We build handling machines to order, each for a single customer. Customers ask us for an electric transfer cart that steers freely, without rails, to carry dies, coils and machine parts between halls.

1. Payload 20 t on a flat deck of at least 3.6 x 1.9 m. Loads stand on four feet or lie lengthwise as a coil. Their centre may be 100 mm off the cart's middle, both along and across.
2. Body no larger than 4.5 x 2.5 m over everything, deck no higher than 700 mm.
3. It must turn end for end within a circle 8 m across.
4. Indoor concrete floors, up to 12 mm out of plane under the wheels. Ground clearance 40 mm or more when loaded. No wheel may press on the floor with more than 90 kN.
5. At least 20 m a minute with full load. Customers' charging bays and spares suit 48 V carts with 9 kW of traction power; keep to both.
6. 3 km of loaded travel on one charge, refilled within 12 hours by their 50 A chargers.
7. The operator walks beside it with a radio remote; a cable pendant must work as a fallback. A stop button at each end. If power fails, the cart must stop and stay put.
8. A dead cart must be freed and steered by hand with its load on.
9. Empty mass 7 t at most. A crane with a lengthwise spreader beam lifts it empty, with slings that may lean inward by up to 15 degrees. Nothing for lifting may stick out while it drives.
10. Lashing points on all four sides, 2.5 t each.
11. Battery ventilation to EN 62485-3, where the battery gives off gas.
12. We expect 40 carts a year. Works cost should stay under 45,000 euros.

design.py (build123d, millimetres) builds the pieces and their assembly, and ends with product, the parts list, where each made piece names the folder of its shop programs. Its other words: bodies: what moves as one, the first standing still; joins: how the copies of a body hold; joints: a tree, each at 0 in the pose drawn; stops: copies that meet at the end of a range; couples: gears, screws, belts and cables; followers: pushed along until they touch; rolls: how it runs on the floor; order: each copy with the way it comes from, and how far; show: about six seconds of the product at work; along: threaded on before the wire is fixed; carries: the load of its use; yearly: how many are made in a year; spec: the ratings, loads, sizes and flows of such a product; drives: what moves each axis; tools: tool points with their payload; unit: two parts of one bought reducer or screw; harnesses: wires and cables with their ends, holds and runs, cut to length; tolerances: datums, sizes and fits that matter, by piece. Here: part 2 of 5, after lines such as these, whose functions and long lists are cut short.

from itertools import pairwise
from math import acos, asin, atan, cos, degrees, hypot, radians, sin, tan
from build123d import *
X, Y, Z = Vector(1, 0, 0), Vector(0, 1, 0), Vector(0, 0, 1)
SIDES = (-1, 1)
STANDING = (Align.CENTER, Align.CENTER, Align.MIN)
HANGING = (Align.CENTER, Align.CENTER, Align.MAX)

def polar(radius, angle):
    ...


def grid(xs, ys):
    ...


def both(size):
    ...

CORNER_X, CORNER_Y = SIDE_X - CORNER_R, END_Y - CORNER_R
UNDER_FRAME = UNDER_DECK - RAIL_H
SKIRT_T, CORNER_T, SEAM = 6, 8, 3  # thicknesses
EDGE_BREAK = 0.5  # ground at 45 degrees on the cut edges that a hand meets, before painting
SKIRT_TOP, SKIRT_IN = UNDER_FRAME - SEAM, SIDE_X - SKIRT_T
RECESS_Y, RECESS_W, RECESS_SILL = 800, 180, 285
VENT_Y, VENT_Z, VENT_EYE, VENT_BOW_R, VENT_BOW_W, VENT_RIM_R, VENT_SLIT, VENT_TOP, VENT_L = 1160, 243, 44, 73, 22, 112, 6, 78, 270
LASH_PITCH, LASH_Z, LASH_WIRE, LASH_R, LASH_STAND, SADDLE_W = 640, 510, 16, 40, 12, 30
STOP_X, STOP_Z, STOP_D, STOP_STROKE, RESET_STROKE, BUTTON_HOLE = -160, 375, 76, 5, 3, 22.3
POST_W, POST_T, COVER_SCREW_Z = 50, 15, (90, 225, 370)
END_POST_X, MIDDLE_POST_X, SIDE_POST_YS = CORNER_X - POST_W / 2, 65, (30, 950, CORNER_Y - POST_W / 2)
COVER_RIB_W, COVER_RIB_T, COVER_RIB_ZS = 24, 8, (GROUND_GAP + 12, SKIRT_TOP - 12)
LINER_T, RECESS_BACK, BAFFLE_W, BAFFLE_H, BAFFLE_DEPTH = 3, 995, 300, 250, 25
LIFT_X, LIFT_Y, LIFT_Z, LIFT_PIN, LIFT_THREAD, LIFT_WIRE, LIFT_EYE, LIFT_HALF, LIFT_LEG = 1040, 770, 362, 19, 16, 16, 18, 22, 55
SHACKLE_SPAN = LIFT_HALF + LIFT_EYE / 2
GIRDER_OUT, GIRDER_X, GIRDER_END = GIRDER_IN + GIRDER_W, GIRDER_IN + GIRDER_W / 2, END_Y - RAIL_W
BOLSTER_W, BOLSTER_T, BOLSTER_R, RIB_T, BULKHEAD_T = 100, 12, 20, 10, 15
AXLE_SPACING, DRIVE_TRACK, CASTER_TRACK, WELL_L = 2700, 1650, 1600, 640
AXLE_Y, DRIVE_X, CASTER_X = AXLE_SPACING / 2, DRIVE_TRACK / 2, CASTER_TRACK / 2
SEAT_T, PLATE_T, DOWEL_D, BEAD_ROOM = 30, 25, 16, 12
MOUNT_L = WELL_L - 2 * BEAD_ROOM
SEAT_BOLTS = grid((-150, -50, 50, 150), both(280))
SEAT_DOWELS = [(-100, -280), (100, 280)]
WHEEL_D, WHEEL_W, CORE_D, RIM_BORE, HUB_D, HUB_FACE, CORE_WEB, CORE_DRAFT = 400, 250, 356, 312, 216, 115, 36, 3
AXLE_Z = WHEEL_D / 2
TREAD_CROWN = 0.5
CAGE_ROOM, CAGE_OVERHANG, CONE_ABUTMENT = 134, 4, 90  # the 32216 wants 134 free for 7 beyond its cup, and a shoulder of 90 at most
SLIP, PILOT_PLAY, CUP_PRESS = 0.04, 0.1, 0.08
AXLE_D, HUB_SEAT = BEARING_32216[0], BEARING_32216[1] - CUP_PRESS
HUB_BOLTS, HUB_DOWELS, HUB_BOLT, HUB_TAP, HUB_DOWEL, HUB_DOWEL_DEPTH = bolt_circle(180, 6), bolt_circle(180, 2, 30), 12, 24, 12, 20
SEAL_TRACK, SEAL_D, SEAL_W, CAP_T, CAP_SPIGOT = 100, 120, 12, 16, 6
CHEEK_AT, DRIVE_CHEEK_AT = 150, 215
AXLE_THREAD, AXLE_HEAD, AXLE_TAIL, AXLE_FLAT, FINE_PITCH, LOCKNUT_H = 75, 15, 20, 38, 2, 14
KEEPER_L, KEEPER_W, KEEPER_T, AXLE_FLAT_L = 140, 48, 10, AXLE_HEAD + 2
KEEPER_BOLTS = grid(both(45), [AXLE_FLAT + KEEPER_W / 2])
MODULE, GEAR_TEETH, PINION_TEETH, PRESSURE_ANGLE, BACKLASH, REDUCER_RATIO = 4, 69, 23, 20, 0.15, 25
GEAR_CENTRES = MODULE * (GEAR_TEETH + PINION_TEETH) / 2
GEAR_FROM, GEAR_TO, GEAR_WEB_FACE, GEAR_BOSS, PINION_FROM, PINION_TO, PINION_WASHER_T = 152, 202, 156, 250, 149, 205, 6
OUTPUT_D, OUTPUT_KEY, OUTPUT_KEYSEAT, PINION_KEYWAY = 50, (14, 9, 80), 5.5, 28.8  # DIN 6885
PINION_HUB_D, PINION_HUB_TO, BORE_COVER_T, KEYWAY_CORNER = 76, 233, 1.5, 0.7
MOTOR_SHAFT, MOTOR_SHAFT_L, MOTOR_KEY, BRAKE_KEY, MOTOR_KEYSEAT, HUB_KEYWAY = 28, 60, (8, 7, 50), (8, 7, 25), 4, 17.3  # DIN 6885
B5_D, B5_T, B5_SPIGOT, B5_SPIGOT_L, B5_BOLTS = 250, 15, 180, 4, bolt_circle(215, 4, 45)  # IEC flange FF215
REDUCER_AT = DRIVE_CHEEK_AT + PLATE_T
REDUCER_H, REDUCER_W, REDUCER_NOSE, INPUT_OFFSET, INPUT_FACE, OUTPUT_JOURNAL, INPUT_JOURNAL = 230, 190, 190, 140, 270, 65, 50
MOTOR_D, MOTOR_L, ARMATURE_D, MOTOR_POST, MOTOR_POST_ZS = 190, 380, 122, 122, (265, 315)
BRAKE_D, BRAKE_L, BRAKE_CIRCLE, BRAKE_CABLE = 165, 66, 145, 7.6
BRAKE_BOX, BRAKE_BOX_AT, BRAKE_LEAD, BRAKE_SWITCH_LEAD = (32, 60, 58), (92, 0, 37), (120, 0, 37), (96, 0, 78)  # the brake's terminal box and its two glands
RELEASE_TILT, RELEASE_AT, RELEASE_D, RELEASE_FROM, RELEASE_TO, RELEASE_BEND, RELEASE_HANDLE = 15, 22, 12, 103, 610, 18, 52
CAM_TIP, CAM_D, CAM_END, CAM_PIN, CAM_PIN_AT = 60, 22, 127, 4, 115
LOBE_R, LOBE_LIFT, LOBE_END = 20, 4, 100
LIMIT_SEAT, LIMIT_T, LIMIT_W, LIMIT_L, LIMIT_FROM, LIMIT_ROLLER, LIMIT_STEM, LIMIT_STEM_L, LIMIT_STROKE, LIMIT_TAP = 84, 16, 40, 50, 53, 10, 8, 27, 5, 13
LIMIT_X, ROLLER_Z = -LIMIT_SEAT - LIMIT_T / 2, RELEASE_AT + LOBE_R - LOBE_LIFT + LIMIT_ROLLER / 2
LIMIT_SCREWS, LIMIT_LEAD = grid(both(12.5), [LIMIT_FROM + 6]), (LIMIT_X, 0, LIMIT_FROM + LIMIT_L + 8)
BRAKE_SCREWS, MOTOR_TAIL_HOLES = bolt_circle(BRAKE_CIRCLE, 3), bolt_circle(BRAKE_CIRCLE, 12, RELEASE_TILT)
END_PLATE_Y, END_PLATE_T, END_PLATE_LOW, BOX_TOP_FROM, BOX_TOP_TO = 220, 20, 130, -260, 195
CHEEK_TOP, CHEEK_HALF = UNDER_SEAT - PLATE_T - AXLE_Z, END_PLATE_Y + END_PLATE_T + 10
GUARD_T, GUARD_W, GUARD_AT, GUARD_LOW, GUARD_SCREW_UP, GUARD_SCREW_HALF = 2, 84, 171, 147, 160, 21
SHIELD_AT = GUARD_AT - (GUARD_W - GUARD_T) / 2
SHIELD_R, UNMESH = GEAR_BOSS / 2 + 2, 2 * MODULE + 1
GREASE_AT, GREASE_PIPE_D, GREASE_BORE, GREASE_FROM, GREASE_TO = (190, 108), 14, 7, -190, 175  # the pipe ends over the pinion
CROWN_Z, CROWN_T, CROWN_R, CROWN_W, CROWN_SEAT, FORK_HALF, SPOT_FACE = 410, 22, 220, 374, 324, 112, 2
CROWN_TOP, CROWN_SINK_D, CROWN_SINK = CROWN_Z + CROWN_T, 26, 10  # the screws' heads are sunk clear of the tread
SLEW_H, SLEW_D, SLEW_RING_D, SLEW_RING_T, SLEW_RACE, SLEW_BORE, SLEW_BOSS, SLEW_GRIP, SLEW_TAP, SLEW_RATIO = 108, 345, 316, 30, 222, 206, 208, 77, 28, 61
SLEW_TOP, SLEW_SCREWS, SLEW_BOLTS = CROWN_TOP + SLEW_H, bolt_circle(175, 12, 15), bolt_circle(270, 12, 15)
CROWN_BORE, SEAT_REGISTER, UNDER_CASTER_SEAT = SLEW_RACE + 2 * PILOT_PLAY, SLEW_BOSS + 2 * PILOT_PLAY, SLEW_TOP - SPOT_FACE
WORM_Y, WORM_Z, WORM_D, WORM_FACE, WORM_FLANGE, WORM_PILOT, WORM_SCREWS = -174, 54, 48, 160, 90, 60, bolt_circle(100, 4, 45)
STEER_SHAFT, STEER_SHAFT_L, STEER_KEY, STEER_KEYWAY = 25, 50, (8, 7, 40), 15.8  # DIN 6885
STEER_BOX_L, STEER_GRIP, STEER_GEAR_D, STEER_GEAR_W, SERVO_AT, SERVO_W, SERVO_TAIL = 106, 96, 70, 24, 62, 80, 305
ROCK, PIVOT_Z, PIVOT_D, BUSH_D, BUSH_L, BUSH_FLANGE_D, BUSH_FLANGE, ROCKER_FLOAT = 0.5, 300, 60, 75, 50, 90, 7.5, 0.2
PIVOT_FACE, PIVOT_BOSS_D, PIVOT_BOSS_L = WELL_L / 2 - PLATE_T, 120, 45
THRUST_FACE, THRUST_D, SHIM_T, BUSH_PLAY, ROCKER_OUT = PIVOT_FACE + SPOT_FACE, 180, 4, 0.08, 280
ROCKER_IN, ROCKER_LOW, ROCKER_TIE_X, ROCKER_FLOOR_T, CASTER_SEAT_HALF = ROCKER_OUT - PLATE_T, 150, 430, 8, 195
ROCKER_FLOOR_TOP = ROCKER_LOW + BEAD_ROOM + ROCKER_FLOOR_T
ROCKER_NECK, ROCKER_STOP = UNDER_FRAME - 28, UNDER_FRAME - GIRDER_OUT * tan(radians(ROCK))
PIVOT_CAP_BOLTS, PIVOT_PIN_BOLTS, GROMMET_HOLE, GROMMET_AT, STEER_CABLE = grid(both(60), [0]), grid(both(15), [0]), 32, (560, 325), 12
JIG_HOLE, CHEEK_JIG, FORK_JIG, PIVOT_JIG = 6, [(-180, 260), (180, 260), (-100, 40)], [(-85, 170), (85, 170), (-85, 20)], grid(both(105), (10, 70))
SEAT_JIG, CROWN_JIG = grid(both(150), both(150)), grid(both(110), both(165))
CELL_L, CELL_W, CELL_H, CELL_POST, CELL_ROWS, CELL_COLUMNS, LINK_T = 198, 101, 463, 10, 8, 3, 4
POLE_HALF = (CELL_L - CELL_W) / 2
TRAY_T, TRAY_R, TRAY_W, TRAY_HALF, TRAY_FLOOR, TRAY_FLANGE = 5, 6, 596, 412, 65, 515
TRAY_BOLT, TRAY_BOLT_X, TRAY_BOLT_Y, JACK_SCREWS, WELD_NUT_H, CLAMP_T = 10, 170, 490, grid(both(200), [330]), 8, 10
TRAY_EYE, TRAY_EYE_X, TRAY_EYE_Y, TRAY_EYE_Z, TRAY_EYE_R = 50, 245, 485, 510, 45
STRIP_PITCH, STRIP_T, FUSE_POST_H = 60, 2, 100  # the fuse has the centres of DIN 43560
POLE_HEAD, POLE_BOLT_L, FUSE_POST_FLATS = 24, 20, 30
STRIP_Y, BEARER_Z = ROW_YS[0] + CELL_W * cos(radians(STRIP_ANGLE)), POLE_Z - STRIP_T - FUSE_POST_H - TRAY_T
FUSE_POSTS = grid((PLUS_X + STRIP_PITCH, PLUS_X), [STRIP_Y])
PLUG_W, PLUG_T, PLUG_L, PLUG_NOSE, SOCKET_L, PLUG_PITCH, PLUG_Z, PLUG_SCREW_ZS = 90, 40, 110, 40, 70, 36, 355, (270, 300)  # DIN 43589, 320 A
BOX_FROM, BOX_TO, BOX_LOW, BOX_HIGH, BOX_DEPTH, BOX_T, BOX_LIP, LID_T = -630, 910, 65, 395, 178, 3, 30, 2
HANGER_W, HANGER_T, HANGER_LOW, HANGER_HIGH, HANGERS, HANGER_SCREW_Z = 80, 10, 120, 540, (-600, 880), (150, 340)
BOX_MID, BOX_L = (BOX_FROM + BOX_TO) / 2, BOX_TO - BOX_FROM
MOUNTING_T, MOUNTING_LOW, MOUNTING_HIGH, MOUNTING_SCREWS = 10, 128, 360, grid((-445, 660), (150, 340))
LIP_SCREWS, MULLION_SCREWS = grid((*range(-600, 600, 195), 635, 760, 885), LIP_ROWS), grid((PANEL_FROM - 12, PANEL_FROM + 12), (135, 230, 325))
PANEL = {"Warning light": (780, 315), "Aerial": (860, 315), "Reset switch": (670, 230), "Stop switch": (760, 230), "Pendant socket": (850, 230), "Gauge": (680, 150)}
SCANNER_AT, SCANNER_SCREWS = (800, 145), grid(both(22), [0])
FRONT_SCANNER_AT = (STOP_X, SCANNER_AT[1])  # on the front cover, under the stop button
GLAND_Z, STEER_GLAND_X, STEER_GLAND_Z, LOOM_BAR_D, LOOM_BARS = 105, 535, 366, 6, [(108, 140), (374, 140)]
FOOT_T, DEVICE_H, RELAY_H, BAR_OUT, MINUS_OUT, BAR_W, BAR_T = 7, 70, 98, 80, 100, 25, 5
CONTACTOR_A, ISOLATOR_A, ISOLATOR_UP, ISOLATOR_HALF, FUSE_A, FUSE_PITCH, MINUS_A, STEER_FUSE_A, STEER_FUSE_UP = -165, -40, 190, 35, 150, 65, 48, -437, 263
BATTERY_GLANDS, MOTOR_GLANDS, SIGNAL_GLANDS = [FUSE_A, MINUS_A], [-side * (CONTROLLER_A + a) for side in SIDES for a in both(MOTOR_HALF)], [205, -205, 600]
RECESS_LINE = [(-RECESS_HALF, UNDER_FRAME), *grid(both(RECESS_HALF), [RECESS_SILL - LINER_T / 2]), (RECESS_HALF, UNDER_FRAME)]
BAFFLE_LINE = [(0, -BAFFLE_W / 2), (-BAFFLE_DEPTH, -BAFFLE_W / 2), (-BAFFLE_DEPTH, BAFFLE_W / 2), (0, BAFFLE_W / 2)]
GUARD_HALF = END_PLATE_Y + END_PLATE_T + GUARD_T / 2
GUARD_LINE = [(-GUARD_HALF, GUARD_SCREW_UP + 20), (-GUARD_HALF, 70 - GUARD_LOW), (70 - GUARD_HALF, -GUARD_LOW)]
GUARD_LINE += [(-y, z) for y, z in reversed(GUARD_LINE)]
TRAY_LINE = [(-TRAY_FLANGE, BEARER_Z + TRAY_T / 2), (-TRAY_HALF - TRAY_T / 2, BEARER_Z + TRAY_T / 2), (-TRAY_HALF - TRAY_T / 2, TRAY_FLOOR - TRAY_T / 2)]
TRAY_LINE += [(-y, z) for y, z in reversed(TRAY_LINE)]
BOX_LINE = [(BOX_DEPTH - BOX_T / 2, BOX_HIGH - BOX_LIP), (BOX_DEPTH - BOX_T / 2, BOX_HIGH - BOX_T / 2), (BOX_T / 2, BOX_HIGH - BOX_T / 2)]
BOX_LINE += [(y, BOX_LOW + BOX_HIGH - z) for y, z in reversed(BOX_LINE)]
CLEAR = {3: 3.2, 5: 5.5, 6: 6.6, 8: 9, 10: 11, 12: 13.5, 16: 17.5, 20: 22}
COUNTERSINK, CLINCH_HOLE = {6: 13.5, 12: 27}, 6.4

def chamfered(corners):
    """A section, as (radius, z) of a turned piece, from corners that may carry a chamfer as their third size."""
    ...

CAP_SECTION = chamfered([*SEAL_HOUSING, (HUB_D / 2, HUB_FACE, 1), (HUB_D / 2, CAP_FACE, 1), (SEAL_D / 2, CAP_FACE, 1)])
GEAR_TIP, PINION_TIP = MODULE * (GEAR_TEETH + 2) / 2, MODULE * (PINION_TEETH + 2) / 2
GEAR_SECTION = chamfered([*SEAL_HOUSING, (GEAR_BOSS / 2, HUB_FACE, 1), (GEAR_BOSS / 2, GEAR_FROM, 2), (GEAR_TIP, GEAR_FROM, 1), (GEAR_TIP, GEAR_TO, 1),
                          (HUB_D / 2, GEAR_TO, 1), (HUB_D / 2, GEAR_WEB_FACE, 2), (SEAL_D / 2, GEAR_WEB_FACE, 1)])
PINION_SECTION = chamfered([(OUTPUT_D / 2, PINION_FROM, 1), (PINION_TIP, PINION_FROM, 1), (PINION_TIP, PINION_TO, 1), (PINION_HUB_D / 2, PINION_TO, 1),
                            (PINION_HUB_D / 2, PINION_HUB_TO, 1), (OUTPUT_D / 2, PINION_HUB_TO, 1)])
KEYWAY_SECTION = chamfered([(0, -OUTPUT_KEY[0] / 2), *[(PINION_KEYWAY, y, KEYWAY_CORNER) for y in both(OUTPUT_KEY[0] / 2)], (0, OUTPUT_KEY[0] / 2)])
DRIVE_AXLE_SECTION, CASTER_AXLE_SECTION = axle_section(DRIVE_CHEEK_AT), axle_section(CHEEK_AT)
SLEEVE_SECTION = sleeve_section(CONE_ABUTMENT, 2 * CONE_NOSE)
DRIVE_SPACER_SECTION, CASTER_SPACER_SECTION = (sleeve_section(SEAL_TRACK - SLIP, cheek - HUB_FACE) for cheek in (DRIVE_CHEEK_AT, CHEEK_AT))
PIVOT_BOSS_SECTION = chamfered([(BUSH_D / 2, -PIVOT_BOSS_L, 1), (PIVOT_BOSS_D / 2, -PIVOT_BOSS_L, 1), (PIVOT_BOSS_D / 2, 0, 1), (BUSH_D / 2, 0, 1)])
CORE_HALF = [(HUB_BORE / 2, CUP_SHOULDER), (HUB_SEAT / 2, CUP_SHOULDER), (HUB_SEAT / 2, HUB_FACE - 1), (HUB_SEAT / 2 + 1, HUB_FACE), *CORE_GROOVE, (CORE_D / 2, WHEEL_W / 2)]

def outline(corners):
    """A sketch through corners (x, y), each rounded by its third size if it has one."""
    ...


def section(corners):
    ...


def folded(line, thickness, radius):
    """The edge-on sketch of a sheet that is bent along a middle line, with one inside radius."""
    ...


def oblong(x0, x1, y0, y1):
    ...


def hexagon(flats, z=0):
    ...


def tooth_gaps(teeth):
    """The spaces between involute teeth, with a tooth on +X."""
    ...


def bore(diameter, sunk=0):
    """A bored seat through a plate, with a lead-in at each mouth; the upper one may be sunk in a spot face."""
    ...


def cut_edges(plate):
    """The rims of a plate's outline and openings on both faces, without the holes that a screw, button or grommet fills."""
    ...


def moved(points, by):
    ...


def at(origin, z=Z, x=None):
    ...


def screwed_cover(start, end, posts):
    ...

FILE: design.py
def make_side_skirt():
    with BuildPart() as skirt:
        add(screwed_cover(0, CORNER_Y, SIDE_POST_YS))
        extrude(oblong(RECESS_Y - RECESS_W / 2, RECESS_Y + RECESS_W / 2, RECESS_SILL, UNDER_FRAME), SKIRT_T, both=True, mode=Mode.SUBTRACT)
        with BuildSketch(Plane((VENT_Y, VENT_Z, 0))):
            Circle(VENT_EYE / 2)
            for radius, width, start, end in ((VENT_BOW_R, VENT_BOW_W, 172, 368), (VENT_RIM_R, VENT_SLIT, 150, 262), (VENT_RIM_R, VENT_SLIT, 278, 390)):
                SlotArc(Edge.make_three_point_arc(*[polar(radius, angle) for angle in (start, (start + end) / 2, end)]), width)
            with Locations((0, VENT_TOP)):
                SlotOverall(VENT_L, VENT_SLIT)
                Rectangle(60, 26, align=(Align.CENTER, Align.MAX))
        extrude(amount=SKIRT_T, both=True, mode=Mode.SUBTRACT)
        chamfer(cut_edges(skirt), EDGE_BREAK)
    return skirt.part


def make_mirrored_skirt():
    with BuildPart() as skirt:
        mirror(make_side_skirt(), Plane.YZ)
    return skirt.part


def make_recess_wall():
    with BuildPart() as wall:
        extrude(folded(RECESS_LINE, LINER_T, LINER_T), (SKIRT_IN - RECESS_BACK) / 2, both=True)
    return wall.part


def make_vent_baffle():
    # Keeps fingers and splashes from passing the vent
    with BuildPart() as baffle:
        extrude(folded(BAFFLE_LINE, LINER_T, LINER_T), BAFFLE_H / 2, both=True)
    return baffle.part


def make_left_front_cover():
    with BuildPart() as cover:
        add(screwed_cover(-CORNER_X, 0, (-END_POST_X, -MIDDLE_POST_X)))
        for diameter, places in ((BUTTON_HOLE, [(STOP_X, STOP_Z), FRONT_SCANNER_AT]), (CLEAR[5], moved(SCANNER_SCREWS, FRONT_SCANNER_AT))):
            with Locations(places):
                Hole(diameter / 2)
        chamfer(cut_edges(cover), EDGE_BREAK)
    return cover.part


def make_right_front_cover():
    with BuildPart() as cover:
        add(screwed_cover(0, CORNER_X, (MIDDLE_POST_X, END_POST_X)))
        chamfer(cut_edges(cover), EDGE_BREAK)
    return cover.part


def make_rear_cover():
    # Openings for the control panel and the isolator
    with BuildPart() as cover:
        add(screwed_cover(-CORNER_X, CORNER_X, both(END_POST_X)))
        with BuildSketch():
            with Locations(PANEL["Stop switch"]):
                RectangleRounded(270, 250, 15)
            with Locations((ISOLATOR_A, ISOLATOR_UP)):
                Circle(90 / 2)
        extrude(amount=SKIRT_T, both=True, mode=Mode.SUBTRACT)
        chamfer(cut_edges(cover), EDGE_BREAK)
    return cover.part


def make_cover_rib():
    with BuildPart() as rib:
        Box(2 * (CORNER_X - POST_W - 10), COVER_RIB_W, COVER_RIB_T)
        chamfer(rib.edges().filter_by(Axis.X).group_by(Axis.Y)[0], EDGE_BREAK)  # fingers lift the cover here
    return rib.part


def make_ring_saddle():
    with BuildPart() as saddle:
        with BuildSketch(Plane.YZ):
            add(outline([(-LASH_STAND, -26), (16, -13, 10), (16, 13, 10), (-LASH_STAND, 26)]))
            Circle(LASH_WIRE / 2 + 0.2, mode=Mode.SUBTRACT)
        extrude(amount=SADDLE_W / 2, both=True)
    return saddle.part


def make_lashing_ring():
    shoulder = LASH_R - SADDLE_W / 2
    with BuildPart() as ring:
        with BuildLine(Plane.XZ):
            FilletPolyline((-LASH_R, -LASH_R), (-LASH_R, 0), (LASH_R, 0), (LASH_R, -LASH_R), radius=shoulder)
            ThreePointArc((LASH_R, -LASH_R), (0, -2 * LASH_R), (-LASH_R, -LASH_R))
        with BuildSketch(Plane((-LASH_R, 0, -LASH_R))):
            Circle(LASH_WIRE / 2)
        sweep()
    return ring.part


def make_lifting_ring():
    with BuildPart() as ring:
        with BuildLine(Plane.YZ):
            Line((0, -LIFT_HALF), (-LIFT_LEG, -LIFT_HALF))
            ThreePointArc((-LIFT_LEG, -LIFT_HALF), (-LIFT_LEG - LIFT_HALF, 0), (-LIFT_LEG, LIFT_HALF))
            Line((-LIFT_LEG, LIFT_HALF), (0, LIFT_HALF))
        with BuildSketch(Plane((0, 0, -LIFT_HALF), z_dir=Y)):
            Circle(LIFT_WIRE / 2)
        sweep()
        with Locations([(0, 0, z) for z in both(LIFT_HALF)]):
            Cylinder(20, LIFT_EYE)
        Hole(LIFT_THREAD / 2)
        with Locations((0, 0, SHACKLE_SPAN)):
            Hole(LIFT_PIN / 2 + 0.1, LIFT_EYE)
    return ring.part


def make_ring_pin():
    with BuildPart() as pin:
        Cylinder(LIFT_THREAD / 2, 2 * SHACKLE_SPAN, align=HANGING)
        Cylinder(LIFT_PIN / 2, 2 * SHACKLE_SPAN - LIFT_EYE, align=HANGING)
        Cylinder(14, 5, align=STANDING)
        Box(22, 8, 22, align=STANDING)
    return pin.part


# Wheel sets

def make_wheel_core():
    with BuildPart() as core:
        revolve(section(CORE_HALF + [(r, -z, *rest) for r, z, *rest in reversed(CORE_HALF)]), Axis.Z)
        for side in SIDES:
            with Locations(at((0, 0, side * HUB_FACE), side * Z, X)), Locations(HUB_BOLTS):
                Hole(HUB_BOLT / 2, HUB_TAP)
                Hole(10.2 / 2, HUB_TAP + 6)
        with Locations(Plane.XY.offset(HUB_FACE)), Locations(HUB_DOWELS):
            Hole(HUB_DOWEL / 2, HUB_DOWEL_DEPTH + 2)
    return core.part


def make_polyurethane_tread():
    with BuildPart() as tread:
        with BuildSketch(Plane.XZ) as profile:
            shoulders = grid([WHEEL_D / 2 - TREAD_CROWN], both(WHEEL_W / 2 - 3))
            with BuildLine():
                Polyline(shoulders[0], *grid([CORE_D / 2], both(WHEEL_W / 2)), shoulders[1])
                ThreePointArc(shoulders[1], (WHEEL_D / 2, 0), shoulders[0])
            make_face()
            fillet(profile.vertices().group_by(Axis.X)[-1], 6)
        revolve(axis=Axis.Z)
    return tread.part


def make_hub_cap():
    with BuildPart() as cap:
        revolve(section(CAP_SECTION), Axis.Z)
        with Locations(HUB_BOLTS):
            Hole(CLEAR[HUB_BOLT] / 2)
    return cap.part


def turned(corners):
    with BuildPart() as piece:
        revolve(section(corners), Axis.Z)
    return piece.part


def axle(corners):
    with BuildPart() as shaft:
        revolve(section(corners), Axis.Z)
        with Locations((AXLE_FLAT, 0, -CHEEK_AT - PLATE_T - AXLE_HEAD)):  # flat for the keeper, run on into the cheek for the weldment's tolerance
            Box(SEAL_TRACK, SEAL_TRACK, AXLE_FLAT_L, align=(Align.MIN, Align.CENTER, Align.MIN), mode=Mode.SUBTRACT)
    return shaft.part


def make_drive_axle():
    return axle(DRIVE_AXLE_SECTION)


def make_caster_axle():
    return axle(CASTER_AXLE_SECTION)


def make_bearing_sleeve():
    return turned(SLEEVE_SECTION)


def make_drive_spacer():
    return turned(DRIVE_SPACER_SECTION)


def make_caster_spacer():
    return turned(CASTER_SPACER_SECTION)


def make_keeper():
    with BuildPart() as keeper:
        extrude(oblong(*both(KEEPER_L / 2), AXLE_FLAT + 0.2, AXLE_FLAT + KEEPER_W), KEEPER_T / 2, both=True)
        fillet(keeper.edges().filter_by(Axis.Z), 5)
        with Locations(KEEPER_BOLTS):
            Hole(CLEAR[12] / 2)
    return keeper.part


def raceway(size):
    bore, outside, width, cone, cup = size
    return lambda z: outside / 2 - 3 - (cup - z) * tan(radians(14))


def make_bearing_cup(size):
    bore, outside, width, cone, cup = size
    race = raceway(size)
    return turned(chamfered([(race(0), 0), (outside / 2, 0, 1.5), (outside / 2, cup), (race(cup), cup)]))


def make_bearing_cone(size):
    """The inner ring with its rollers and cage."""
    bore, outside, width, cone, cup = size
    race, nose, rib = raceway(size), width - cone, (bore + outside) / 4 - 2
    return turned(chamfered([(bore / 2, nose), (rib - 3, nose), (race(nose + 2) - 0.02, nose + 2), (race(cup) - 0.02, cup),
                             (race(cup) - 1.5, cup + CAGE_OVERHANG), (rib, cup + CAGE_OVERHANG), (rib, width), (bore / 2, width, 1.5)]))


def make_lip_seal(track, outside, width):
    lip = track / 2 - 0.05
    return turned(chamfered([(lip + 2, 0), (outside / 2, 0, 0.5), (outside / 2, width, 1), (outside / 2 - 2.5, width), (outside / 2 - 2.5, 3),
                             (lip + 4, 3), (lip + 3, width - 3), (lip, width - 4), (lip, width - 6)]))


def make_locknut(thread, outside):
    with BuildPart() as nut:
        Cylinder(outside / 2, LOCKNUT_H, align=STANDING)
        Hole(thread / 2)
        with PolarLocations(outside / 2, 4):
            Box(7, 8, LOCKNUT_H, align=STANDING, mode=Mode.SUBTRACT)
    return nut.part


# Drive units

def make_wheel_gear():
    with BuildPart() as gear:
        revolve(section(GEAR_SECTION), Axis.Z)
        extrude(tooth_gaps(GEAR_TEETH), GEAR_TO, dir=Z, mode=Mode.SUBTRACT)
        with Locations(HUB_BOLTS):
            Hole(CLEAR[HUB_BOLT] / 2)
        with Locations(HUB_DOWELS):
            Hole(HUB_DOWEL / 2)
    return gear.part


def make_pinion():
    with BuildPart() as pinion:
        revolve(section(PINION_SECTION), Axis.Z)
        extrude(tooth_gaps(PINION_TEETH), PINION_TO, dir=Z, mode=Mode.SUBTRACT)
        extrude(outline(KEYWAY_SECTION), PINION_HUB_TO, dir=Z, mode=Mode.SUBTRACT)
    return pinion.part


def make_pinion_washer():
    with BuildPart() as washer:
        Cylinder(35, PINION_WASHER_T)
        Hole(CLEAR[16] / 2)
    return washer.part


def make_drive_top_plate():
    with BuildPart() as plate:
        extrude(oblong(BOX_TOP_FROM, BOX_TOP_TO, *both(MOUNT_L / 2)), PLATE_T / 2, both=True)
        fillet(plate.edges().filter_by(Axis.Z), 20)
        with Locations(SEAT_BOLTS):
            Hole(CLEAR[20] / 2)
        with Locations(SEAT_DOWELS):
            Hole(DOWEL_D / 2)
    return plate.part


def make_inner_cheek():
    reach = B5_D / 2 + 10
    with BuildPart() as cheek:
        extrude(outline([(-CHEEK_HALF, CHEEK_TOP), (-CHEEK_HALF, -GUARD_LOW, 110), (GEAR_CENTRES + reach, -GUARD_LOW, 60),
                         (GEAR_CENTRES + reach, reach - 20, 40), (CHEEK_HALF, reach + 50, 40), (CHEEK_HALF, CHEEK_TOP)]), PLATE_T / 2, both=True)
        add(bore(AXLE_D), mode=Mode.SUBTRACT)
        with Locations((GEAR_CENTRES, 0)):
            add(bore(B5_SPIGOT), mode=Mode.SUBTRACT)
            with Locations(B5_BOLTS):
                Hole(CLEAR[12] / 2)
        with Locations(CHEEK_JIG):
            Hole(JIG_HOLE / 2)
    return cheek.part


def make_outer_cheek():
    with BuildPart() as cheek:
        extrude(outline([(-CHEEK_HALF, CHEEK_TOP), (-CHEEK_HALF, END_PLATE_LOW - 20, 40), (0, -130, 90), (CHEEK_HALF, END_PLATE_LOW - 20, 40), (CHEEK_HALF, CHEEK_TOP)]),
                PLATE_T / 2, both=True)
        add(bore(SEAL_TRACK), mode=Mode.SUBTRACT)
        with Locations(KEEPER_BOLTS):
            Hole(12 / 2)
        with Locations((GEAR_CENTRES, 0)), Locations(B5_BOLTS[1]):  # lets a driver through to the reducer's bolt
            Hole(32 / 2)
        with Locations(GREASE_AT):
            Hole(GREASE_PIPE_D / 2)
        with Locations(CHEEK_JIG):
            Hole(JIG_HOLE / 2)
    return cheek.part


def make_drive_end_plate():
    with BuildPart() as plate:
        extrude(oblong(-CHEEK_AT, DRIVE_CHEEK_AT, END_PLATE_LOW, CHEEK_TOP), END_PLATE_T / 2, both=True)
        chamfer(plate.edges().filter_by(Axis.Z).group_by(Axis.Y)[-1], 15)
        with Locations((GUARD_AT, GUARD_SCREW_UP)), Locations(grid(both(GUARD_SCREW_HALF), [0])):
            Hole(8 / 2)
    return plate.part


def make_gear_guard():
    with BuildPart() as guard:
        extrude(folded(GUARD_LINE, GUARD_T, GUARD_T), GUARD_W / 2, both=True)
        with Locations(Plane.YZ), Locations(grid([GUARD_SCREW_UP], both(GUARD_SCREW_HALF))):
            Hole(CLEAR[8] / 2)
    return guard.part


def make_guard_side():
    with BuildPart() as side:
        with BuildSketch():
            add(outline([(y, min(z, 0)) for y, z in GUARD_LINE]))
            offset(amount=-GUARD_T / 2, kind=Kind.INTERSECTION)
            fillet(vertices().sort_by(Axis.Y)[:4], GUARD_T)
            Circle(SHIELD_R, mode=Mode.SUBTRACT)
        extrude(amount=GUARD_T / 2, both=True)
    return side.part


def make_gear_shield():
    inside = GUARD_HALF - GUARD_T
    half = [(inside, 0), (inside, END_PLATE_LOW - 1), (END_PLATE_Y, END_PLATE_LOW - 1), (END_PLATE_Y, CHEEK_TOP - 15), (END_PLATE_Y - 15, CHEEK_TOP)]
    with BuildPart() as shield:
        extrude(outline(half + [(-y, z) for y, z in reversed(half)]), GUARD_T / 2, both=True)
        with BuildSketch(), Locations((-UNMESH / 2, 0)):
            SlotCenterToCenter(UNMESH, 2 * SHIELD_R)
        extrude(amount=GUARD_T, both=True, mode=Mode.SUBTRACT)
        with Locations(GREASE_AT):
            Hole(GREASE_PIPE_D / 2 + 0.2)
    return shield.part


def make_gear_seal():
    """A V-ring, unstretched: it grips the gear's boss, and its lip presses on the shield and on the guard's side."""
    seat, face = GEAR_BOSS / 2 - 3, SHIELD_AT + GUARD_T / 2 - 1.8
    return turned(moved([(0, 6), (6, 6), (14, 0), (17, 0), (17, 4), (9, 9), (17, 9), (17, 13), (9, 20), (0, 20)], (seat, face)))


def make_grease_pipe():
    with BuildPart() as pipe:
        Cylinder(GREASE_PIPE_D / 2, GREASE_TO - GREASE_FROM, align=HANGING)
        Hole(GREASE_BORE / 2)
        Hole(8 / 2, 10)
    return pipe.part


def make_bore_cover():
    """Shuts the part of the reducer's register that lies outside the guard."""
    with BuildPart() as cover:
        extrude(oblong(PINION_TIP + 4, B5_SPIGOT / 2 + 10, *both(B5_SPIGOT / 2 + 5)), BORE_COVER_T / 2, both=True)
        fillet(cover.edges().filter_by(Axis.Z), 5)
        with Locations([(x, y) for x, y in B5_BOLTS if x > 0]):
            Hole(CLEAR[12] / 2)
    return cover.part


def make_key(size):
    width, height, length = size
    with BuildPart() as key:
        with BuildSketch(Plane.YZ):
            SlotOverall(length, width, rotation=90)
        extrude(amount=height)
        chamfer(key.edges().group_by(Axis.X)[-1], 0.5)
    return key.part


INPUT_PLANE = Plane((-INPUT_FACE, 0, INPUT_OFFSET), x_dir=Z, z_dir=-X)
BEVEL_WHEEL, BEVEL_PINION, BEVEL_TOE = 90, 24, 2 / 3  # pitch cones of the reducer's bevel pair
GEAR_ROOM = REDUCER_NOSE - 15
OUTPUT_KEY_AT = (OUTPUT_D / 2 - OUTPUT_KEYSEAT, 0, (PINION_FROM + PINION_HUB_TO) / 2 + 1.5 - REDUCER_AT)
MOTOR_KEY_AT = (MOTOR_SHAFT / 2 - MOTOR_KEYSEAT, 0, -MOTOR_SHAFT_L / 2)
BRAKE_KEY_AT = (MOTOR_SHAFT / 2 - MOTOR_KEYSEAT, 0, MOTOR_L + 16)


def make_reducer_housing():
    with BuildPart() as housing:
        with Locations(((REDUCER_H / 2 - REDUCER_NOSE) / 2, 0, INPUT_OFFSET)):
            Box(REDUCER_H / 2 + REDUCER_NOSE, REDUCER_H, REDUCER_W)
        fillet(housing.edges().filter_by(Axis.Z), 45)
        Cylinder((B5_SPIGOT - SLIP) / 2, B5_SPIGOT_L, align=HANGING)
        Cylinder(B5_D / 2, B5_T, align=STANDING)
        Cylinder(80, INPUT_OFFSET + REDUCER_W / 2 + 6, align=STANDING)
        with Locations(B5_BOLTS):
            Hole(12 / 2, B5_T)
        with Locations(INPUT_PLANE):
            Cylinder(B5_D / 2, B5_T, align=HANGING)
            Cylinder(68, INPUT_FACE - REDUCER_NOSE, align=HANGING)
            Hole(B5_SPIGOT / 2, B5_SPIGOT_L + 1)
            Hole(INPUT_JOURNAL / 2, INPUT_FACE)
            with Locations(B5_BOLTS):
                Hole(12 / 2, B5_T)
        Hole(OUTPUT_JOURNAL / 2, INPUT_OFFSET + 90)
        with BuildSketch(Plane.XY.offset(INPUT_OFFSET)), Locations(((REDUCER_H / 2 - REDUCER_NOSE) / 2, 0)):
            RectangleRounded(REDUCER_H / 2 + REDUCER_NOSE - 30, REDUCER_H - 30, 30)
        extrude(amount=65, both=True, mode=Mode.SUBTRACT)
        with Locations([at((0, side * REDUCER_H / 2, INPUT_OFFSET), side * Y) for side in SIDES]):  # breather and drain
            Hole(12 / 2, 20)
    return housing.part


def make_reducer_output():
    tip, shoulder, journal, seat = PINION_FROM + 2 - REDUCER_AT, PINION_HUB_TO - REDUCER_AT, (OUTPUT_JOURNAL - SLIP) / 2, OUTPUT_D / 2
    with BuildPart() as shaft:
        revolve(section(chamfered([(0, tip), (seat, tip, 1), (seat, shoulder), (journal, shoulder), (journal, INPUT_OFFSET + 89.9), (0, INPUT_OFFSET + 89.9)])), Axis.Z)
        revolve(section([(0, INPUT_OFFSET - 64.9), (45, INPUT_OFFSET - 64.9), (BEVEL_WHEEL, INPUT_OFFSET - 40), (BEVEL_WHEEL, INPUT_OFFSET - BEVEL_PINION),
                         (BEVEL_TOE * BEVEL_WHEEL, INPUT_OFFSET - BEVEL_TOE * BEVEL_PINION), (0, INPUT_OFFSET - BEVEL_TOE * BEVEL_PINION)]), Axis.Z)
        with Locations((0, 0, tip)):
            Hole(16 / 2, 36)
        with Locations(OUTPUT_KEY_AT):
            add(make_key(OUTPUT_KEY), mode=Mode.SUBTRACT)
    return shaft.part


def make_reducer_input():
    journal, collar, heel, toe = (INPUT_JOURNAL - SLIP) / 2, GEAR_ROOM - 0.1 - INPUT_FACE, BEVEL_WHEEL - INPUT_FACE, BEVEL_TOE * BEVEL_WHEEL - INPUT_FACE
    with BuildPart() as shaft:
        revolve(section([(0, toe), (BEVEL_TOE * BEVEL_PINION - 0.1, toe), (BEVEL_PINION - 0.1, heel), (BEVEL_PINION - 0.1, collar - 30), (50, collar - 30), (50, collar),
                         (journal, collar), (journal, -B5_SPIGOT_L - 1), (0, -B5_SPIGOT_L - 1)]), Axis.Z)
        Hole(MOTOR_SHAFT / 2, MOTOR_SHAFT_L + 2)
        extrude(oblong(0, HUB_KEYWAY, *both(MOTOR_KEY[0] / 2)), MOTOR_SHAFT_L + 2, dir=-Z, mode=Mode.SUBTRACT)
    return shaft.part


def make_motor_stator():
    with BuildPart() as stator:
        Cylinder((B5_SPIGOT - SLIP) / 2, B5_SPIGOT_L, align=HANGING)
        Cylinder(B5_D / 2, B5_T, align=STANDING)
        Cylinder(MOTOR_D / 2, MOTOR_L, align=STANDING)
        with Locations((MOTOR_D / 2, 0, sum(MOTOR_POST_ZS) / 2)):
            Box(30, 44, 90)
        with Locations([at((MOTOR_POST, 0, z), X) for z in MOTOR_POST_ZS]):
            Cylinder(9, 14, align=HANGING)
            Hole(8 / 2, 18)
        with Locations((0, 0, MOTOR_L / 2)):
            Cylinder(ARMATURE_D / 2 + 1, MOTOR_L - 60, mode=Mode.SUBTRACT)
        Hole(35 / 2)
        with Locations(B5_BOLTS):
            Hole(CLEAR[12] / 2)
        with Locations(Plane.XY.offset(MOTOR_L)), Locations(MOTOR_TAIL_HOLES):
            Hole(8 / 2, 20)
    return stator.part


def make_motor_rotor():
    shaft, journal, front, back = MOTOR_SHAFT / 2, (35 - SLIP) / 2, 30.1, MOTOR_L - 30.1
    with BuildPart() as rotor:
        revolve(section([(0, -MOTOR_SHAFT_L), (shaft, -MOTOR_SHAFT_L, 1), (shaft, 0), (journal, 0), (journal, front), (22, front), (22, 50), (ARMATURE_D / 2, 50, 10),
                         (ARMATURE_D / 2, 265, 10), (42, 265), (42, 335), (22, 335), (22, back), (journal, back), (journal, MOTOR_L + 0.3), (shaft, MOTOR_L + 0.3),
                         (shaft, MOTOR_L + 34, 1), (0, MOTOR_L + 34)]), Axis.Z)
        for place, size in ((MOTOR_KEY_AT, MOTOR_KEY), (BRAKE_KEY_AT, BRAKE_KEY)):
            with Locations(place):
                add(make_key(size), mode=Mode.SUBTRACT)
    return rotor.part


def make_brake_magnet():
    with BuildPart() as magnet:
        revolve(section([(64, 0), (BRAKE_D / 2, 0), (BRAKE_D / 2, BRAKE_L, 2), (0, BRAKE_L), (0, 38), (27, 38), (27, 12.6), (64, 12.6)]), Axis.Z)
        with Locations(BRAKE_BOX_AT):
            Box(*BRAKE_BOX)
        with Locations(at(BRAKE_LEAD, X), at(BRAKE_SWITCH_LEAD)):
            Cylinder(9, 16, align=HANGING)
        with Locations((-LIMIT_SEAT, 0, BRAKE_L)):  # pad for the release switch
            Box(LIMIT_TAP, LIMIT_W, BRAKE_L - LIMIT_FROM, align=(Align.MIN, Align.CENTER, Align.MAX))
        with Locations([at((-LIMIT_SEAT, y, z), -X) for y, z in LIMIT_SCREWS]):
            Hole(5 / 2, LIMIT_TAP)
        with Locations(at((-BRAKE_D / 2, 0, RELEASE_AT), -X)):
            Hole(RELEASE_D / 2 + 0.05, BRAKE_D / 2 - CAM_TIP)
        with Locations(BRAKE_SCREWS):
            Hole(CLEAR[8] / 2)
    return magnet.part


def make_release_cam():
    shoulder = BRAKE_D / 2 + 0.1
    with BuildPart() as cam:
        revolve(section(chamfered([(0, CAM_TIP + 0.1), (RELEASE_D / 2, CAM_TIP + 0.1), (RELEASE_D / 2, shoulder), (CAM_D / 2, shoulder), (CAM_D / 2, CAM_END),
                                   (RELEASE_D / 2 + 0.05, CAM_END, 1), (RELEASE_D / 2 + 0.05, RELEASE_FROM), (0, RELEASE_FROM)])), Axis.Z)
        with BuildSketch(Plane.XY.offset(shoulder)):
            Circle(LOBE_R)
            Rectangle(4 * LOBE_R, 2 * (LOBE_R - LOBE_LIFT), mode=Mode.INTERSECT)
        extrude(amount=LOBE_END - shoulder)
        with Locations(at((0, 0, CAM_PIN_AT), Y)):
            Hole(CAM_PIN / 2)
    return cam.part


def make_release_switch():
    with BuildPart() as switch:
        with Locations((LIMIT_X, 0, LIMIT_FROM)):
            Box(LIMIT_T, LIMIT_W, LIMIT_L, align=STANDING)
        with Locations(LIMIT_LEAD):
            Cylinder(6, 10, align=HANGING)
        with Locations((LIMIT_X, 0, ROLLER_Z)):
            Cylinder(LIMIT_STEM / 2, LIMIT_STEM_L + LIMIT_STROKE, align=STANDING, mode=Mode.SUBTRACT)
        with Locations([at((LIMIT_X, y, z), X) for y, z in LIMIT_SCREWS]):
            Hole(CLEAR[5] / 2)
    return switch.part


def make_switch_plunger():
    # Its roller is drawn in one with it
    with BuildPart() as plunger:
        with Locations((LIMIT_X, 0, ROLLER_Z)):
            Cylinder((LIMIT_STEM - PILOT_PLAY) / 2, LIMIT_STEM_L, align=STANDING)
            Cylinder(LIMIT_ROLLER / 2, 4, rotation=(0, 90, 0))
    return plunger.part

def make_release_rod():
    with BuildPart() as rod:
        with BuildLine(Plane.XZ):
            FilletPolyline((0, RELEASE_FROM), (0, RELEASE_TO), (RELEASE_HANDLE, RELEASE_TO), radius=RELEASE_BEND)
        with BuildSketch(Plane.XY.offset(RELEASE_FROM)):
            Circle(RELEASE_D / 2)
        sweep()
        chamfer(rod.faces().filter_by(GeomType.PLANE).edges(), 1)
        with Locations(at((0, 0, CAM_PIN_AT), Y)):
            Hole(CAM_PIN / 2)
    return rod.part


def make_brake_disc():
    with BuildPart() as disc:
        revolve(section([(MOTOR_SHAFT / 2, 0.3), (62, 0.3), (62, 12.3), (25, 12.3), (25, 32), (MOTOR_SHAFT / 2, 32)]), Axis.Z)
        extrude(oblong(0, HUB_KEYWAY, *both(BRAKE_KEY[0] / 2)), BRAKE_L, dir=Z, mode=Mode.SUBTRACT)
    return disc.part


def make_breather():
    with BuildPart() as breather:
        Cylinder(12 / 2, 10, align=HANGING)
        extrude(hexagon(17), 6)
        revolve(section([(0, 6), (5, 6), (5, 12), (8, 12), (8, 20, 3), (0, 20)]), Axis.Z)
    return breather.part


# Rocker and casters

def make_rocker_web():
    tip, root = CASTER_X + CASTER_SEAT_HALF, CASTER_X - CASTER_SEAT_HALF
    half = [(GIRDER_OUT, ROCKER_LOW, 100), (tip, UNDER_CASTER_SEAT - 100, 40), (tip, UNDER_CASTER_SEAT), (root, UNDER_CASTER_SEAT), (GIRDER_OUT + 25, ROCKER_STOP, 20),
            (GIRDER_OUT - 50, ROCKER_STOP), (GIRDER_X, ROCKER_NECK, 30), (280, ROCKER_NECK, 60), (100, PIVOT_Z + 140, 60)]
    with BuildPart() as web:
        extrude(outline([(side * x, z - PIVOT_Z, *radius) for side in (1, -1) for x, z, *radius in half[::side]]), PLATE_T / 2, both=True)
        chamfer(cut_edges(web), EDGE_BREAK)
        Hole(PIVOT_BOSS_D / 2 + 0.1)
        with Locations(grid(both(GROMMET_AT[0]), [GROMMET_AT[1] - PIVOT_Z])):
            Hole(GROMMET_HOLE / 2)
    return web.part


def make_pivot_boss():
    return turned(PIVOT_BOSS_SECTION)


def make_rocker_floor():
    with BuildPart() as floor:
        Box(2 * (ROCKER_TIE_X + 20), 2 * ROCKER_IN, ROCKER_FLOOR_T)
        with Locations(grid(both(ROCKER_TIE_X / 2), [0])):  # lets dirt fall through
            Hole(200 / 2)
    return floor.part


def make_rocker_tie():
    with BuildPart() as tie:
        extrude(oblong(*both(ROCKER_IN), ROCKER_FLOOR_TOP, ROCKER_NECK), RIB_T / 2, both=True)
        chamfer(tie.edges().filter_by(Axis.Z).group_by(Axis.Y)[0], 15)
    return tie.part


def make_caster_seat():
    with BuildPart() as seat:
        Box(2 * CASTER_SEAT_HALF, 2 * (ROCKER_OUT + BEAD_ROOM), SEAT_T)
        with Locations((0, 0, SEAT_T / 2)):
            Hole(SEAT_REGISTER / 2, SPOT_FACE)
        with Locations(SLEW_SCREWS):
            Hole(16 / 2)
        with Locations(SEAT_JIG):
            Hole(JIG_HOLE / 2)
    return seat.part


def make_pivot_bush():
    inside, seat = (PIVOT_D + BUSH_PLAY) / 2, BUSH_D / 2 + 0.02
    return turned(chamfered([(inside, BUSH_FLANGE - BUSH_L, 1), (seat, BUSH_FLANGE - BUSH_L, 1), (seat, 0), (BUSH_FLANGE_D / 2, 0), (BUSH_FLANGE_D / 2, BUSH_FLANGE, 1), (inside, BUSH_FLANGE, 1)]))


def make_pivot_pin():
    with BuildPart() as pin:
        Cylinder((PIVOT_D - SLIP) / 2, WELL_L, align=HANGING)
        chamfer(pin.edges().sort_by(Axis.Z)[0], 0.4)
        with Locations(PIVOT_PIN_BOLTS):
            Hole(12 / 2, HUB_TAP)
            Hole(10.2 / 2, HUB_TAP + 6)
    return pin.part


def make_pivot_cap():
    with BuildPart() as cap:
        Box(165, 55, KEEPER_T)
        fillet(cap.edges().filter_by(Axis.Z), 10)
        with Locations(PIVOT_CAP_BOLTS + PIVOT_PIN_BOLTS):
            Hole(CLEAR[12] / 2)
    return cap.part


def make_fork_crown():
    with BuildPart() as crown:
        Cylinder(CROWN_R, PLATE_T, align=STANDING)
        Box(CROWN_W, 4 * CROWN_R, PLATE_T, align=STANDING, mode=Mode.INTERSECT)
        with Locations((0, 0, CROWN_T)):
            Cylinder(CROWN_SEAT / 2, PLATE_T, align=STANDING, mode=Mode.SUBTRACT)
            CounterSinkHole(CROWN_BORE / 2, CROWN_BORE / 2 + 1, counter_sink_angle=90)
        with Locations([at((x, y, 0), -Z) for x, y in SLEW_BOLTS]):
            CounterBoreHole(CLEAR[16] / 2, CROWN_SINK_D / 2, CROWN_SINK)
        with Locations(CROWN_JIG):
            Hole(JIG_HOLE / 2)
    return crown.part


def fork_cheek(seat):
    top = CROWN_Z - AXLE_Z
    with BuildPart() as cheek:
        extrude(outline([(-FORK_HALF, top), (-95, -85, 80), (95, -85, 80), (FORK_HALF, top)]), PLATE_T / 2, both=True)
        add(bore(seat), mode=Mode.SUBTRACT)
        with Locations(FORK_JIG):
            Hole(JIG_HOLE / 2)
    return cheek.part


def make_inner_fork_cheek():
    return fork_cheek(AXLE_D)


def make_outer_fork_cheek():
    with BuildPart() as cheek:
        add(fork_cheek(SEAL_TRACK))
        with Locations(KEEPER_BOLTS):
            Hole(12 / 2)
    return cheek.part


WORM_ENDS = [at((side * WORM_FACE, WORM_Y, WORM_Z), side * X, Y) for side in (1, -1)]
WORM_WHEEL_R, WORM_WHEEL_TOP = -WORM_Y - WORM_D / 2 - 0.1, WORM_Z + WORM_D / 2
STEER_KEY_AT = (STEER_SHAFT / 2 - MOTOR_KEYSEAT, 0, -STEER_SHAFT_L / 2)


def make_slewing_housing():
    """The fixed inner race with the worm's case, which takes the gearmotor at either end. Its screws go in from below, through the open ring and crown."""
    race, wall, roof = SLEW_RACE / 2 - 0.02, SLEW_RING_D / 2 + 0.3, WORM_WHEEL_TOP + 0.05
    with BuildPart() as housing:
        with Locations((0, 0, 20)):
            Cylinder(SLEW_D / 2, 72, align=STANDING)
        with Locations((0, 0, SLEW_H)):
            Cylinder(SLEW_BOSS / 2, 20, align=HANGING)
        chamfer(housing.edges().group_by(Axis.Z)[-1], 0.5)
        with Locations(WORM_ENDS):
            Cylinder(42, WORM_FACE, align=HANGING)
            Box(WORM_FLANGE, WORM_FLANGE, 18, align=HANGING)
            Hole(WORM_D / 2, WORM_FACE)
            Hole(WORM_PILOT / 2, 5)
            with Locations(WORM_SCREWS):
                Hole(8 / 2, 18)
        revolve(section([(0, 0), (wall, 0), (wall, roof), (race, roof), (race, SLEW_H - SLEW_GRIP), (70, SLEW_H - SLEW_GRIP), (70, SLEW_H), (0, SLEW_H)]), Axis.Z, mode=Mode.SUBTRACT)
        with Locations(SLEW_SCREWS):
            Hole(CLEAR[16] / 2)
    return housing.part


def make_slewing_ring():
    """The outer race with its worm wheel and output flange."""
    with BuildPart() as ring:
        revolve(section(chamfered([(SLEW_BORE / 2, -5), (SLEW_RACE / 2, -5, 1), (SLEW_RACE / 2, 0), (SLEW_RING_D / 2, 0, 1), (SLEW_RING_D / 2, SLEW_RING_T), (WORM_WHEEL_R, SLEW_RING_T),
                                   (WORM_WHEEL_R, WORM_WHEEL_TOP), (SLEW_RACE / 2, WORM_WHEEL_TOP), (SLEW_RACE / 2, SLEW_RING_T), (SLEW_BORE / 2, SLEW_RING_T)])), Axis.Z)
        with Locations(SLEW_BOLTS):
            Hole(16 / 2, SLEW_TAP)
    return ring.part


def make_slewing_worm():
    with BuildPart() as worm:
        with Locations((0, 0, -5)):
            Cylinder((WORM_D - SLIP) / 2, 2 * WORM_FACE - 5, align=HANGING)
        extrude(hexagon(24, -2 * WORM_FACE), -18)  # for a spanner, to steer a dead cart
        Hole(STEER_SHAFT / 2, STEER_SHAFT_L + 2)
        extrude(oblong(0, STEER_KEYWAY, *both(STEER_KEY[0] / 2)), STEER_SHAFT_L + 2, dir=-Z, mode=Mode.SUBTRACT)
    return worm.part


def make_steering_motor():
    with BuildPart() as motor:
        Box(WORM_FLANGE, WORM_FLANGE, STEER_BOX_L, align=STANDING)
        with Locations(at((SERVO_TAIL - 15, 0, SERVO_AT), X, Y)):
            Box(SERVO_W, SERVO_W, 180, align=HANGING)
            Cylinder(SERVO_W / 2 - 2, SERVO_TAIL - 15, align=HANGING)
            Cylinder(23 / 2, 15, align=STANDING)
        Cylinder((WORM_PILOT - SLIP) / 2, 4, align=HANGING)
        Hole(35 / 2, STEER_BOX_L - 15)
        with Locations((0, 0, SERVO_AT)):
            Cylinder(STEER_GEAR_D / 2 + 1, STEER_GEAR_W + 0.2, mode=Mode.SUBTRACT)
        with Locations(Plane.XY.offset(STEER_BOX_L)), Locations(WORM_SCREWS):
            CounterBoreHole(CLEAR[8] / 2, 15 / 2, STEER_BOX_L - STEER_GRIP)
    return motor.part


def make_steering_shaft():
    journal, back = (35 - SLIP) / 2, STEER_BOX_L - 15.1
    with BuildPart() as shaft:
        revolve(section(chamfered([(0, -STEER_SHAFT_L), (STEER_SHAFT / 2, -STEER_SHAFT_L, 1), (STEER_SHAFT / 2, -4), (journal, -4), (journal, back), (0, back)])), Axis.Z)
        with Locations((0, 0, SERVO_AT)):
            Cylinder(STEER_GEAR_D / 2, STEER_GEAR_W)
        with Locations(STEER_KEY_AT):
            add(make_key(STEER_KEY), mode=Mode.SUBTRACT)
    return shaft.part


def make_grease_nipple():
    with BuildPart() as nipple:
        Cylinder(8 / 2, 6, align=HANGING)
        extrude(hexagon(9), 3)
        revolve(section([(0, 3), (2.4, 3), (2.4, 6), (3.3, 8), (2, 10), (0, 10)]), Axis.Z)
    return nipple.part


# Battery

def make_battery_tray():
    with BuildPart() as tray:
        extrude(folded(TRAY_LINE, TRAY_T, TRAY_R), TRAY_W / 2, both=True)
        with Locations([at((y, BEARER_Z, x), Y) for x, y in grid(both(TRAY_BOLT_X), both(TRAY_BOLT_Y)) + FUSE_POSTS]):
            Hole(TRAY_BOLT / 2 + 1)
        with Locations([at((-TRAY_HALF, z, x), X) for x, z in JACK_SCREWS]):
            Hole(CLEAR[10] / 2, 2 * TRAY_T)
    return tray.part


def make_tray_side():
    wall, chin, ear = TRAY_HALF + 12, BEARER_Z + 1, TRAY_EYE_Z + TRAY_EYE_R
    half = [(wall, TRAY_FLOOR - 11, 10), (wall, chin, 20), (TRAY_FLANGE, chin), (TRAY_FLANGE, ear, 15), (TRAY_FLANGE - 70, ear, 20), (TRAY_FLANGE - 200, 470, 40)]
    with BuildPart() as side:
        extrude(outline(half + [(-y, *rest) for y, *rest in reversed(half)]), TRAY_T / 2, both=True)
        chamfer(cut_edges(side), EDGE_BREAK)
    return side.part


def make_tray_eye():
    """Takes a crane hook, clear of the cells and the girder."""
    inner, low, top = TRAY_EYE_X - TRAY_EYE_R, BEARER_Z + TRAY_T, TRAY_EYE_Z + TRAY_EYE_R
    with BuildPart() as eye:
        extrude(outline([(inner, low), (TRAY_W / 2, low), (TRAY_W / 2, top), (inner, top, TRAY_EYE_R)]), RIB_T / 2, both=True)
        with Locations((TRAY_EYE_X, TRAY_EYE_Z)):
            Hole(TRAY_EYE / 2)
    return eye.part


def make_cell_clamp():
    with BuildPart() as plate:
        extrude(oblong(*both(TRAY_W / 2 - 1), TRAY_FLOOR, 470), CLAMP_T / 2, both=True)
        fillet(plate.edges().filter_by(Axis.Z), 10)
    return plate.part


def make_cell():
    with BuildPart() as cell:
        Box(CELL_L, CELL_W, CELL_H, align=STANDING)
        chamfer(cell.edges().filter_by(Axis.X).group_by(Axis.Z)[0], TRAY_R)
        with Locations((0, 0, CELL_H)):
            Cylinder(14, 6, align=STANDING)  # valve
        with Locations([(x, 0, CELL_H + CELL_POST) for x in both(POLE_HALF)]):
            Cylinder(12, CELL_POST, align=HANGING)
            Hole(10 / 2, 22)
    return cell.part


def busbar(holes, thickness, hole):
    with BuildPart() as bar:
        with BuildSketch(), Locations(((max(holes) + min(holes)) / 2, 0)):
            SlotCenterToCenter(max(holes) - min(holes), BAR_W)
        extrude(amount=thickness / 2, both=True)
        with Locations(grid(holes, [0])):
            Hole(hole / 2)
    return bar.part


def make_cell_link():
    """A flexible connector, sheathed up to the cups in which the pole bolts' heads seal."""
    with BuildPart() as link:
        with Locations(at((0, 0, 6), X)):
            Cylinder(11 / 2, CELL_W)
        with Locations([(x, 0, 12) for x in both(CELL_W / 2)]):
            Cylinder(POLE_HEAD / 2 + 2.5, 12, align=HANGING)
            CounterBoreHole(CLEAR[10] / 2, POLE_HEAD / 2 + 0.1, 12 - LINK_T)
    return link.part


def make_pole_bolt():
    with BuildPart() as bolt:
        Cylinder(POLE_HEAD / 2, 10, align=STANDING)
        Cylinder(10 / 2, POLE_BOLT_L, align=HANGING)
        extrude(hexagon(10, 10), -5, mode=Mode.SUBTRACT)
    return bolt.part


def make_fuse_post():
    with BuildPart() as post:
        extrude(hexagon(FUSE_POST_FLATS), FUSE_POST_H)
        with Locations(at((0, 0, 0), -Z), at((0, 0, FUSE_POST_H))):
            Hole(10 / 2, 18)
    return post.part


def make_battery_fuse():
    with BuildPart() as fuse:
        Box(STRIP_PITCH + 22, 20, STRIP_T, align=HANGING)
        Box(22, 22, 9, align=HANGING)
        with Locations(grid(both(STRIP_PITCH / 2), [0])):
            Hole(CLEAR[10] / 2)
    return fuse.part


def make_fuse_cover():
    with BuildPart() as cover:
        with Locations((0, 0, 18)):
            Box(STRIP_PITCH + 40, FUSE_POST_FLATS + 4, 45, align=HANGING)
        with Locations((0, 0, 16)):
            Box(STRIP_PITCH + 36, FUSE_POST_FLATS - 0.06, 45, align=HANGING, mode=Mode.SUBTRACT)
            with Locations((-STRIP_PITCH / 2, FUSE_POST_FLATS / 2), (STRIP_PITCH / 2 - 13, -FUSE_POST_FLATS / 2)):  # for the lead and the link
                Box(24, 6, 45, align=HANGING, mode=Mode.SUBTRACT)
    return cover.part


def make_battery_plug():
    with BuildPart() as plug:
        Box(PLUG_W, PLUG_T, PLUG_L, align=HANGING)
        Box(PLUG_W - 10, PLUG_T - 10, PLUG_NOSE, align=HANGING, mode=Mode.SUBTRACT)
        with Locations([at((0, 0, z - PLUG_Z), Y) for z in PLUG_SCREW_ZS]):
            Hole(CLEAR[6] / 2)
    return plug.part


def make_battery_socket():
    with BuildPart() as socket:
        Box(PLUG_W, PLUG_T - 4, SOCKET_L, align=STANDING)
        Box(PLUG_W - 9.94, PLUG_T - 9.94, PLUG_NOSE - 1, align=HANGING)
        with Locations((0, PLUG_T - 2, SOCKET_L - 10)):  # handle
            Box(PLUG_W, PLUG_T, 12)
            Box(PLUG_W - 14, PLUG_T - 14, 12, mode=Mode.SUBTRACT)
    return socket.part


def make_grommet(hole, way, wall, lip=3):
    neck, half = hole / 2, wall / 2
    return turned([(way / 2, -half - lip, 1), (neck + 3, -half - lip, 1), (neck + 3, -half), (neck, -half), (neck, half), (neck + 3, half), (neck + 3, half + lip, 1), (way / 2, half + lip, 1)])


# Electrical box

def make_box_shell():
    with BuildPart() as shell:
        extrude(folded(BOX_LINE, BOX_T, BOX_T), BOX_L / 2, both=True)
        for depth, diameter, places in ((0, 25.4, grid(BATTERY_GLANDS, [GLAND_Z])), (0, 16.4, grid(SIGNAL_GLANDS, [GLAND_Z])),
                                        (0, 20.4, grid(MOTOR_GLANDS, [GLAND_Z]) + grid(both(STEER_GLAND_X), [STEER_GLAND_Z])),
                                        (0, CLEAR[8], grid(HANGERS, HANGER_SCREW_Z)), (0, CLEAR[5], MOUNTING_SCREWS), (BOX_DEPTH, CLINCH_HOLE, LIP_SCREWS)):
            with Locations([at((depth, up, BOX_MID - across), X) for across, up in places]):
                Hole(diameter / 2, 2 * BOX_T)
    return shell.part
